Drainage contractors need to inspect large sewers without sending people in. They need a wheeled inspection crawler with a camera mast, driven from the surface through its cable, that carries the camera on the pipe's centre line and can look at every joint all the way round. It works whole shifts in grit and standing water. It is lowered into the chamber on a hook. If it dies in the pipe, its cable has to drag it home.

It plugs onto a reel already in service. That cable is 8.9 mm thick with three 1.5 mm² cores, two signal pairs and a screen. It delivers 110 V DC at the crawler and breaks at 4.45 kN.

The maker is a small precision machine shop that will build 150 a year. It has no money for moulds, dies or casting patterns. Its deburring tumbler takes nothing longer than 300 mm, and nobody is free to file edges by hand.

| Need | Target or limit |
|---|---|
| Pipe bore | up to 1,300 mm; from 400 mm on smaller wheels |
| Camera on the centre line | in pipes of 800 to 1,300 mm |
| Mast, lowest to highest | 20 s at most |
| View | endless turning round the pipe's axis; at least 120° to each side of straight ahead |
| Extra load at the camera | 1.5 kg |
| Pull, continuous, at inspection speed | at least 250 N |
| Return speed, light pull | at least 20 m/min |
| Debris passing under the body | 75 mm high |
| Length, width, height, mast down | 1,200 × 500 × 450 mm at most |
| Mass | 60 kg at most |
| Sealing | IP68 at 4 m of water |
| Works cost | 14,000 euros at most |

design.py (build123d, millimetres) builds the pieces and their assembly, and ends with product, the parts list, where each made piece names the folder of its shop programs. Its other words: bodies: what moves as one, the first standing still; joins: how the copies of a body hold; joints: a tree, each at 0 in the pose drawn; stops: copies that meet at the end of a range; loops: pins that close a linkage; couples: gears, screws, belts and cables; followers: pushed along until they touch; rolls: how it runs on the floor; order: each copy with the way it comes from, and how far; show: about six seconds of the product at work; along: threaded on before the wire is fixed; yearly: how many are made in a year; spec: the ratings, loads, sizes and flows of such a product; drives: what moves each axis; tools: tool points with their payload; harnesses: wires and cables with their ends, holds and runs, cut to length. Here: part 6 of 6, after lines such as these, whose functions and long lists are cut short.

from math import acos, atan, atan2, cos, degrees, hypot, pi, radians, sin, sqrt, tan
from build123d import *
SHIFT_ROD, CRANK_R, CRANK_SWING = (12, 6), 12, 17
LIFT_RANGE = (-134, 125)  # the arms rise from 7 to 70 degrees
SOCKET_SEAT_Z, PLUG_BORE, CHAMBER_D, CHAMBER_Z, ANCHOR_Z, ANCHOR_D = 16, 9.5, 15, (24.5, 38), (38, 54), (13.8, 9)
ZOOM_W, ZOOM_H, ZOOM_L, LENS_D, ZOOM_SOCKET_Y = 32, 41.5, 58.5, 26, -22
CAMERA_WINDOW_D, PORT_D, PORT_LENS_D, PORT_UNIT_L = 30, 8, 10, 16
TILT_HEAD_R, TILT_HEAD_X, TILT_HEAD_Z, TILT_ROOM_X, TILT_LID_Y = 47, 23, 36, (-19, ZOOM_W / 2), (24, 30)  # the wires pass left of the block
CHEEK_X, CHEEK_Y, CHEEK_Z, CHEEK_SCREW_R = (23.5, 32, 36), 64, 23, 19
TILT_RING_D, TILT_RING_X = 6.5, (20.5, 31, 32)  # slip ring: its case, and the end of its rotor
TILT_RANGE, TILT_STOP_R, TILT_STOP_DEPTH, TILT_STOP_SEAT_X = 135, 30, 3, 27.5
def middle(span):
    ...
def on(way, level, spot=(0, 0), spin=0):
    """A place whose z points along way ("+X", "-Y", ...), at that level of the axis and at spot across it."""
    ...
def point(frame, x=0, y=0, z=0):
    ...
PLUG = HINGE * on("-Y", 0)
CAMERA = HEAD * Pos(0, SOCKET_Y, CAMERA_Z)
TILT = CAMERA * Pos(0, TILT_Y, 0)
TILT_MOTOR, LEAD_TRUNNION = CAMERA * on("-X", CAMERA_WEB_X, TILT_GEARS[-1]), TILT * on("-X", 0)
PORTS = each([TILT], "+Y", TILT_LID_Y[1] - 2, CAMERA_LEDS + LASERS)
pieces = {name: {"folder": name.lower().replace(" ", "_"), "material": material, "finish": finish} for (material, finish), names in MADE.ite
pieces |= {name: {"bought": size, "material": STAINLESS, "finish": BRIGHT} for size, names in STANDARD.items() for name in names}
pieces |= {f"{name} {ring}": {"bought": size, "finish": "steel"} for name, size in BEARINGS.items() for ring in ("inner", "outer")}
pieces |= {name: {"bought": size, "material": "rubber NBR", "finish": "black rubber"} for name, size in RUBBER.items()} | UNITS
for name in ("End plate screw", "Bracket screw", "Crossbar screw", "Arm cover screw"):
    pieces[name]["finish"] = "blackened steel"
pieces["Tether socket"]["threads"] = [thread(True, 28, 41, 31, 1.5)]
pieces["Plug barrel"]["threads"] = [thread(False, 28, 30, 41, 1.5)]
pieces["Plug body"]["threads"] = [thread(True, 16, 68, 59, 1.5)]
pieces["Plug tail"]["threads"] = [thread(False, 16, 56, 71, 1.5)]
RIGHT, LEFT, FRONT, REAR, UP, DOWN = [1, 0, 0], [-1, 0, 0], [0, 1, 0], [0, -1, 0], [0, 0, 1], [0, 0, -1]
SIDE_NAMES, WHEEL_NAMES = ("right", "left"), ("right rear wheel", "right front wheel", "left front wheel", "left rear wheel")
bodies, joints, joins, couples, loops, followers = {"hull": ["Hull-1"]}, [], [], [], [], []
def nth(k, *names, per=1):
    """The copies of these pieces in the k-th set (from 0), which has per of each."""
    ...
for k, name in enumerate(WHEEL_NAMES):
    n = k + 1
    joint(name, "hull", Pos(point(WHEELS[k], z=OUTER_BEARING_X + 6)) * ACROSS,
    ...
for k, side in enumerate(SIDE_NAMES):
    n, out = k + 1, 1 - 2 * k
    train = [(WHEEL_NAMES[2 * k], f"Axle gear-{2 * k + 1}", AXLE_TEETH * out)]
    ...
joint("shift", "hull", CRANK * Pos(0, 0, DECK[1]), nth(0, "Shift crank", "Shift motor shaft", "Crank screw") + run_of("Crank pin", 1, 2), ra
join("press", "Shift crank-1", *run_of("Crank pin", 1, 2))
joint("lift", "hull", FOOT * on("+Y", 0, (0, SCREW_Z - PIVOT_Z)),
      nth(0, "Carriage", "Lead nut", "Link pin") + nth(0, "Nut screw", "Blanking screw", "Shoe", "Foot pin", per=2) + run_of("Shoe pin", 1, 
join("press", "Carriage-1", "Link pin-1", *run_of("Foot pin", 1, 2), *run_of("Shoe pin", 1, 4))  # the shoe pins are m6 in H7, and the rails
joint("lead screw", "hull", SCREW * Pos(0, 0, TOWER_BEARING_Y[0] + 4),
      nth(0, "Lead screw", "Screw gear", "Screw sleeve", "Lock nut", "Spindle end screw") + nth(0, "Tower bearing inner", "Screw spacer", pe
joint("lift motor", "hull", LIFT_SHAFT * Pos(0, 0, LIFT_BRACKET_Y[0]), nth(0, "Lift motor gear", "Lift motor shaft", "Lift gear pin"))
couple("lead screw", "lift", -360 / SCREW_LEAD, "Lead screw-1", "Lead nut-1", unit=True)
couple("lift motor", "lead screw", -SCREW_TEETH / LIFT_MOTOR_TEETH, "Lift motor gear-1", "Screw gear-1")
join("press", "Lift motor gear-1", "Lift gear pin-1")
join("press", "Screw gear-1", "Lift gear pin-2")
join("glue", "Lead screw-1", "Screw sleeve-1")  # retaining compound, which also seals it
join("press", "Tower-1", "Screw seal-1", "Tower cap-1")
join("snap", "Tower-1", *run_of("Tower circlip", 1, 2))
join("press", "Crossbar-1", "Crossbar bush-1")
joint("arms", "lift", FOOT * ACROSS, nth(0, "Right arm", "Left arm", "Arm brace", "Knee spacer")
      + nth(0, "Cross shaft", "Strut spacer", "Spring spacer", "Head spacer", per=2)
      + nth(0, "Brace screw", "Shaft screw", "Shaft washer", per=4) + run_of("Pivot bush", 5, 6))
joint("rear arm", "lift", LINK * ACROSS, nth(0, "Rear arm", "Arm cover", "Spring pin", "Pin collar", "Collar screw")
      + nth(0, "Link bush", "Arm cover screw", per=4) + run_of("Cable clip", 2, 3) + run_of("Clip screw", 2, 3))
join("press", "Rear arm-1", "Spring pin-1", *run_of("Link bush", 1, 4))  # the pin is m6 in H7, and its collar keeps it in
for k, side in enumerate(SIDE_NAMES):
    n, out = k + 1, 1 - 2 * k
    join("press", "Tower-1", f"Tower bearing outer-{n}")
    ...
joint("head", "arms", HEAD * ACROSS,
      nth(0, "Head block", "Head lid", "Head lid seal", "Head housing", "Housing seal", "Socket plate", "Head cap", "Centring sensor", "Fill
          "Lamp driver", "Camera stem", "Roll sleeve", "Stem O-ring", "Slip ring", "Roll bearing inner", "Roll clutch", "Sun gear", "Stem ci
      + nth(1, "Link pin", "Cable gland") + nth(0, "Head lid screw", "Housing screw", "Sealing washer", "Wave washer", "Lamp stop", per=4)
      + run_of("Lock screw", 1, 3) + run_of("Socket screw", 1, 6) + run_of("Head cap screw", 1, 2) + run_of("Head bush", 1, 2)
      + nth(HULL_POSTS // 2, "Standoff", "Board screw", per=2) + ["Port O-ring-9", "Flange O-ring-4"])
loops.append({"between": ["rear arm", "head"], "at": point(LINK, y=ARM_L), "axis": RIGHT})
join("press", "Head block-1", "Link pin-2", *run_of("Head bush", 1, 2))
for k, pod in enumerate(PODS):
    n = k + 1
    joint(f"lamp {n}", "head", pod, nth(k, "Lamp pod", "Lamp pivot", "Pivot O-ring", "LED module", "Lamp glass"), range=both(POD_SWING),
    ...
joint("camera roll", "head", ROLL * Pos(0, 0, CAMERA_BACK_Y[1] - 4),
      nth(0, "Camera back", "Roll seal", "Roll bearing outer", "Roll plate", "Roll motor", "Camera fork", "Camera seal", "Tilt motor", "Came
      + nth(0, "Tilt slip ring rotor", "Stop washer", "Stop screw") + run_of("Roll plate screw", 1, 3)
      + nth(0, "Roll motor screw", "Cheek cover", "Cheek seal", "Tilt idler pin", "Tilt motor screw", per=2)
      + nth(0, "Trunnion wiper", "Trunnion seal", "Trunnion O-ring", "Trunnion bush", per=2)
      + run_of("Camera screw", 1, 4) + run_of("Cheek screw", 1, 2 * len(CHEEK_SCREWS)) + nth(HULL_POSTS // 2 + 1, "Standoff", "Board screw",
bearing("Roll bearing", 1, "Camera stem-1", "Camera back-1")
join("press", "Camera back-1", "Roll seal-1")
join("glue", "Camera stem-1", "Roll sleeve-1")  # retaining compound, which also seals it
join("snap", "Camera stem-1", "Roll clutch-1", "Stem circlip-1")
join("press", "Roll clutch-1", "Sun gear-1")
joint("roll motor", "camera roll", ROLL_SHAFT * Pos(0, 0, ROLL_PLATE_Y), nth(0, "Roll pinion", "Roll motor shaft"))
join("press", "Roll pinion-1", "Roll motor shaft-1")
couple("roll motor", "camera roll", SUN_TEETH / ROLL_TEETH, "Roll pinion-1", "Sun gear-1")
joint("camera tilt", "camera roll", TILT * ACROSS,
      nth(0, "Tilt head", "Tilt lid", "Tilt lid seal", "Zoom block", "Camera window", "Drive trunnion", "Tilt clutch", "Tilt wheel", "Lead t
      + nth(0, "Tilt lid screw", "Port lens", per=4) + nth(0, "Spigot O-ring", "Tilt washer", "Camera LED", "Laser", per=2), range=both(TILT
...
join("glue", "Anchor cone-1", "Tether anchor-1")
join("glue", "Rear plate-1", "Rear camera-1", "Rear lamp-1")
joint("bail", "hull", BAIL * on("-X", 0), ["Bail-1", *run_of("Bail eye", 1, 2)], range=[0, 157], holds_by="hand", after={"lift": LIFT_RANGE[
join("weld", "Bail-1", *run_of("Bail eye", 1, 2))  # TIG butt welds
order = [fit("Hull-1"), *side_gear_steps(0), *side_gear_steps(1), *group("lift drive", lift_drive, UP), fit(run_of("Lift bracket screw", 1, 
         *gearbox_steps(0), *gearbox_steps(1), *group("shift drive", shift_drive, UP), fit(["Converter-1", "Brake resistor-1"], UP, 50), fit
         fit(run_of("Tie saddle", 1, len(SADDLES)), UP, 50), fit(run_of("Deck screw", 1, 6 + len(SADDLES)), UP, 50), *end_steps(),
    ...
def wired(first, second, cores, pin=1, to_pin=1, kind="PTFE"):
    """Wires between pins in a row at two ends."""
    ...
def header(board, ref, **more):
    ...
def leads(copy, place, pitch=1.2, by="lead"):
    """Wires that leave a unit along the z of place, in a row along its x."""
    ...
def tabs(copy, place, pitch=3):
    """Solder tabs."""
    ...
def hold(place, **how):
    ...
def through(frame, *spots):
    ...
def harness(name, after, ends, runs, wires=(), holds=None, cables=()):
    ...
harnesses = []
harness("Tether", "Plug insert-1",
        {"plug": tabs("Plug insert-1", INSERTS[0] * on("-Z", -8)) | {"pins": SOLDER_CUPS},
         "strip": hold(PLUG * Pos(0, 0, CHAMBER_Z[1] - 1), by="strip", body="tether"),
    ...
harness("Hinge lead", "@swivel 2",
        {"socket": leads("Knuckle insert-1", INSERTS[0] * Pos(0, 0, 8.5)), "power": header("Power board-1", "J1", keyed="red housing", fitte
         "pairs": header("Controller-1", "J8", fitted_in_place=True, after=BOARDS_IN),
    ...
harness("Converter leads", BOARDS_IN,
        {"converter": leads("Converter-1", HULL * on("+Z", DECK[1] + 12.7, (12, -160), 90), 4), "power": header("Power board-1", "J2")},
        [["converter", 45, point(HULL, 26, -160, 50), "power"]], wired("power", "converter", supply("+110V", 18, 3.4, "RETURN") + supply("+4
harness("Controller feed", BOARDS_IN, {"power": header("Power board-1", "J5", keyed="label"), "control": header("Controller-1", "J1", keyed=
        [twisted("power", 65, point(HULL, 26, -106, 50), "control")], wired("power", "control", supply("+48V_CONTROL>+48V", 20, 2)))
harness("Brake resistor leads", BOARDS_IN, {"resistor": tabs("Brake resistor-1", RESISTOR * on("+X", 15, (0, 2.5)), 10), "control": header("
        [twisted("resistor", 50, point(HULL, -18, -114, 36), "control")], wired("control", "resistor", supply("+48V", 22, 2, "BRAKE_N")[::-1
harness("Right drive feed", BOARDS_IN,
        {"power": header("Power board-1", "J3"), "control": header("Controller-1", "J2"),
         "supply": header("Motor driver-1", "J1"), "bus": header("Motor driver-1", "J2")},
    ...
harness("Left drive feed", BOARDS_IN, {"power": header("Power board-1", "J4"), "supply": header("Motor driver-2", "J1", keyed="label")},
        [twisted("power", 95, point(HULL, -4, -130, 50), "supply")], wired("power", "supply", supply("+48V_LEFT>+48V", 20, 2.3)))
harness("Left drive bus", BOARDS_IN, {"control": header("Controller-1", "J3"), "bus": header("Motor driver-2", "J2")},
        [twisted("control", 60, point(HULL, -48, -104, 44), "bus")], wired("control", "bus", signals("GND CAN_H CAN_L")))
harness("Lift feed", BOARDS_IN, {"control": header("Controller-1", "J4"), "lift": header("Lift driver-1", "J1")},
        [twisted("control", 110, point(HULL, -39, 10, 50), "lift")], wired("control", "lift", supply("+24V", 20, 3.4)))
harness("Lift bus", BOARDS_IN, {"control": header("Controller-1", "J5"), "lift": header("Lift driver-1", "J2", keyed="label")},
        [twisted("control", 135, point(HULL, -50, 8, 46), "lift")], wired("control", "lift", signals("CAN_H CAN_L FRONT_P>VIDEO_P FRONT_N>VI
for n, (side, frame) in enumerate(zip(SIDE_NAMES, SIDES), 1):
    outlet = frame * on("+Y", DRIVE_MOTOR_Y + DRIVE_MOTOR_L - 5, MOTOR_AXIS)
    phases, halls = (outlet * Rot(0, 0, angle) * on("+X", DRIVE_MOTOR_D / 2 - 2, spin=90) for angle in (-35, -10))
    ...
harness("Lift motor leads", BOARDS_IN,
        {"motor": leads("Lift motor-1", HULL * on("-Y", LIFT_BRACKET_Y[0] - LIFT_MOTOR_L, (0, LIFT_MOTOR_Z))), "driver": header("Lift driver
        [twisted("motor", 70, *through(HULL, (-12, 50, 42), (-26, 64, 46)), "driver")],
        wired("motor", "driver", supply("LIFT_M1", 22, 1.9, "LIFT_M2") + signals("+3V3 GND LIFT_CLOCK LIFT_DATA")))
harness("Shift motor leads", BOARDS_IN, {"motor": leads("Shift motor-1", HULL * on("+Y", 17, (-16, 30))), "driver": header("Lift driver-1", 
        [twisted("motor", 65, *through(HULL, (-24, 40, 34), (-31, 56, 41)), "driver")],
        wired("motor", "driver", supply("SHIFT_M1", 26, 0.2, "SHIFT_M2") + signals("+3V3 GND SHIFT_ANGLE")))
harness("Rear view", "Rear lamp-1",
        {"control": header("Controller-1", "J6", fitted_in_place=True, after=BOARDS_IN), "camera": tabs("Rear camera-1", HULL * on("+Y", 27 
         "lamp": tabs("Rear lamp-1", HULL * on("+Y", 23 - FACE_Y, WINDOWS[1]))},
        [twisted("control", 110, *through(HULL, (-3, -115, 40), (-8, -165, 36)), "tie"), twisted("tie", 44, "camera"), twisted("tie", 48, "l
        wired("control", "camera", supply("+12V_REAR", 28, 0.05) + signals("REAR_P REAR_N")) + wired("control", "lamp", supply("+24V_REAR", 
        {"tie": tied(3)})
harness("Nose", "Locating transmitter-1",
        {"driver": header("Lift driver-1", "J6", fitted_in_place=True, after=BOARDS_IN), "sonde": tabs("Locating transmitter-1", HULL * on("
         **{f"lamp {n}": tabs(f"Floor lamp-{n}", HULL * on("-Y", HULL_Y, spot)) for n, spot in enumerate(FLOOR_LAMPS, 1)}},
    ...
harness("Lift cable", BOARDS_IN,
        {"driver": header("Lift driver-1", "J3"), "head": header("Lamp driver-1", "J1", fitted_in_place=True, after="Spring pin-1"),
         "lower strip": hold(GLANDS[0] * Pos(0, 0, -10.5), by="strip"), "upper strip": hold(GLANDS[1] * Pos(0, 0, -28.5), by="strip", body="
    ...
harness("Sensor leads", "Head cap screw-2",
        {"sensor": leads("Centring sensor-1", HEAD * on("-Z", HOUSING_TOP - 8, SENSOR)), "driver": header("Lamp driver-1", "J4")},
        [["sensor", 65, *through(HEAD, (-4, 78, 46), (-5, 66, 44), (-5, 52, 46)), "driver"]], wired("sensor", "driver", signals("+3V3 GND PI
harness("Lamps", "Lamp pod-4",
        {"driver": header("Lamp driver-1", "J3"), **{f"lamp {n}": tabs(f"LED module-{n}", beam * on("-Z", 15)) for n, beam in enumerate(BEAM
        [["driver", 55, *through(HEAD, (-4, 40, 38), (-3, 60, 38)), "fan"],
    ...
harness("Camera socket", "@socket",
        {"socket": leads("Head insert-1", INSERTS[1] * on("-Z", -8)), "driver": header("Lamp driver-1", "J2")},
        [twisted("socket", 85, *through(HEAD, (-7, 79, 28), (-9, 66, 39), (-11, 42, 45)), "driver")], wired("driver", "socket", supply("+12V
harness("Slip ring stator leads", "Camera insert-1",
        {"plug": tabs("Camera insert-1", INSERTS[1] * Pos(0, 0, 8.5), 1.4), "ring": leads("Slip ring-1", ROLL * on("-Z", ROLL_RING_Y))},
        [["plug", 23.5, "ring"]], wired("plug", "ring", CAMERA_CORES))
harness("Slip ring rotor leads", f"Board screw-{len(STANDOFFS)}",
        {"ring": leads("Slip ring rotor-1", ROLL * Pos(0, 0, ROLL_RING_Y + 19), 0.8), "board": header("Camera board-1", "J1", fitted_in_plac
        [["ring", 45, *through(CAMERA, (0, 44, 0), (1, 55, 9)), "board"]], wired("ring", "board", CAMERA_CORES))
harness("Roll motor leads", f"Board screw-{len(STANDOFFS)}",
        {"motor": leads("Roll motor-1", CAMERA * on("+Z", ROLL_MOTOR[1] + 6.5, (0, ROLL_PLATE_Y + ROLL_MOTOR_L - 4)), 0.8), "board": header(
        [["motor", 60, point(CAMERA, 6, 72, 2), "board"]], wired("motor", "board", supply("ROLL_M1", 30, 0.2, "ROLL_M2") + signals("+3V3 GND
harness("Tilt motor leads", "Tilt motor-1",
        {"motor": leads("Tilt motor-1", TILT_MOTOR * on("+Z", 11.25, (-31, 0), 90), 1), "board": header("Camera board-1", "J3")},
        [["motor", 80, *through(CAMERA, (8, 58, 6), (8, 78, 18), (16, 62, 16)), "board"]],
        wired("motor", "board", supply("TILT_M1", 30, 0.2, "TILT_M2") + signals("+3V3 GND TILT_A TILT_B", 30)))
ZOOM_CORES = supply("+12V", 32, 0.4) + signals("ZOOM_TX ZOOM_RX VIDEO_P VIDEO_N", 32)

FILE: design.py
harness("Tilt slip ring leads", "@trunnion 2",
        {"ring": leads("Tilt slip ring rotor-1", LEAD_TRUNNION * Pos(0, 0, TILT_RING_X[2]), 0.35), "board": header("Camera board-1", "J4", fitted_in_place=True)},
        [["ring", 27, *through(TILT, (-34.7, -4, 0), (-34.7, -10, 0)), "tape", 122, *through(CAMERA, (-34, 92, 0), (-27, 84, 0), (-14, 80, 14), (-16, 60, 16)), "board"]],
        wired("ring", "board", ZOOM_CORES + [("LIGHT_N", 32, "yellow", 0.05), ("LASER_N", 32, "grey", 0.04)]),
        {"tape": hold(TILT * on("-Y", -24, (-CHEEK_X[1] - 1.3, 0)), by="glue", on="Camera fork-1")})
WIRE_GAP_X = middle((TILT_ROOM_X[0], -ZOOM_W / 2))
PORT_ENDS = {"LED 1": "Camera LED-1", "LED 2": "Camera LED-2", "laser 1": "Laser-1", "laser 2": "Laser-2"}

harness("Zoom block leads", "Zoom block-1",
        {"ring": leads("Tilt slip ring-1", LEAD_TRUNNION * on("-Z", TILT_RING_X[0]), 0.6),
         "block": leads("Zoom block-1", TILT * on("-X", 0, (ZOOM_SOCKET_Y, ZOOM_H / 2 + 1.8)), 1, "JST SH 6") | {"fitted_in_place": True},
         "splice": hold(TILT * on("-Y", -14, (WIRE_GAP_X, 0)), by="splice", body="camera tilt"),  # the 12 V lead branches here, under a sleeve
         **{end: tabs(copy, port * on("-Z", -PORT_UNIT_L)) for (end, copy), port in zip(PORT_ENDS.items(), PORTS)}},
        [["ring", 18, "splice"], ["splice", 50, *through(TILT, (WIRE_GAP_X, -28, 12), (-13, -22, 23)), "block"],
         *[["splice", 85, *through(TILT, (WIRE_GAP_X, -19, side * 14), (-12, -12, side * 23.5), (8, -10, side * 23.5), (4, -2, side * 23.5)), f"{name} 1", 24, f"{name} 2"]
           for name, side in (("LED", 1), ("laser", -1))]],
        [["+12V", f"{end}.1", "splice.1", "AWG32 PTFE red", amps] for end, amps in (("ring", 0.4), ("block", 0.3))] + wired("ring", "block", ZOOM_CORES[1:], 2, 2)
        + [[net, first, second, f"AWG32 PTFE {colour}", amps] for net, colour, amps, *pins in (
            ("+12V", "red", 0.05, "splice.1", "LED 1.1", "LED 2.1"), ("LIGHT_N", "yellow", 0.05, "ring.7", "LED 1.2", "LED 2.2"),
            ("+12V", "red", 0.04, "splice.1", "laser 1.1", "laser 2.1"), ("LASER_N", "grey", 0.04, "ring.8", "laser 1.2", "laser 2.2"))
           for first, second in zip(pins, pins[1:])])

product = {
    "name": "Large-pipe inspection crawler with camera lift",
    "yearly": 150,
    "pieces": pieces, "bodies": bodies, "joins": joins, "joints": joints, "couples": couples, "loops": loops, "followers": followers,
    "order": order, "harnesses": harnesses,
    "stops": [{"joint": name, "at": at, "between": between} for name, at, *between in (
        ("bail", 0, "Bail-1", "Crossbar-1"), ("tether", 0, "Knuckle-1", "Tether bracket-1"),
        ("lift", LIFT_RANGE[0], "Strut-1", "Right rail-1"), ("lift", LIFT_RANGE[1], "Shoe-1", "Right rail-1"),
        ("camera tilt", -TILT_RANGE, "Tilt head-1", "Stop screw-1"), ("camera tilt", TILT_RANGE, "Tilt head-1", "Stop screw-1"))],
    "rolls": {"along": FRONT, "wheels": [[name, f"Tyre-{n}"] for n, name in enumerate(WHEEL_NAMES, 1)]},
    # Wheels in low gear: 77 x 1.5 x 1.5 x 2.12 = 367 to 1, 11 rpm; in high gear 163 to 1, 24.5 rpm or 23 m a minute.
    "drives": [
        {"joint": "right rear wheel", "by": nth(0, "Drive motor", "Drive motor shaft"), "rated": 22, "peak": 45, "speed": 66},
        {"joint": "left rear wheel", "by": nth(1, "Drive motor", "Drive motor shaft"), "rated": 22, "peak": 45, "speed": 66},
        {"joint": "shift", "by": ["Shift motor-1", "Shift motor shaft-1"], "rated": 0.5, "peak": 1, "speed": 60},
        {"joint": "lift", "by": ["Lift motor-1", "Lift motor shaft-1"], "rated": 590, "peak": 900, "speed": 17},
        {"joint": "camera roll", "by": ["Roll motor-1", "Roll motor shaft-1"], "rated": 0.45, "peak": 0.9, "speed": 30},
        {"joint": "camera tilt", "by": ["Tilt motor-1", "Tilt motor shaft-1"], "rated": 0.3, "peak": 0.5, "speed": 30},
    ],
    "tools": [{"on": "Socket plate-1", "at": point(TILT), "payload_kg": 1.5}],  # with head, lamps and camera, 5 kg at the arms' tip
    "show": [
        {"move": {"lift": LIFT_RANGE[0]}, "seconds": 1.5},
        {"move": {"shift": 2 * CRANK_SWING}, "seconds": 0.3},
        {"move": {"shift": 0}, "seconds": 0.3},
        {"move": {"roll": 500}, "seconds": 1.5},
        {"move": {"lift": LIFT_RANGE[1]}, "seconds": 2},
        {"move": {"camera tilt": 90}, "seconds": 0.7},
        {"move": {"camera roll": 360}, "seconds": 1.5},
        {"move": {"camera tilt": -60}, "seconds": 0.8},
        {"move": {"camera tilt": 0, "lift": 0, "roll": 0}, "seconds": 1.5},
    ],
    "spec": {"grams": 50000, "volts": 110, "ip": 68,
             "loads": [{"on": "Plug body-1", "newtons": 4450, "way": REAR, "at": point(PLUG, z=middle(ANCHOR_Z))}]},  # the tether's breaking load
}
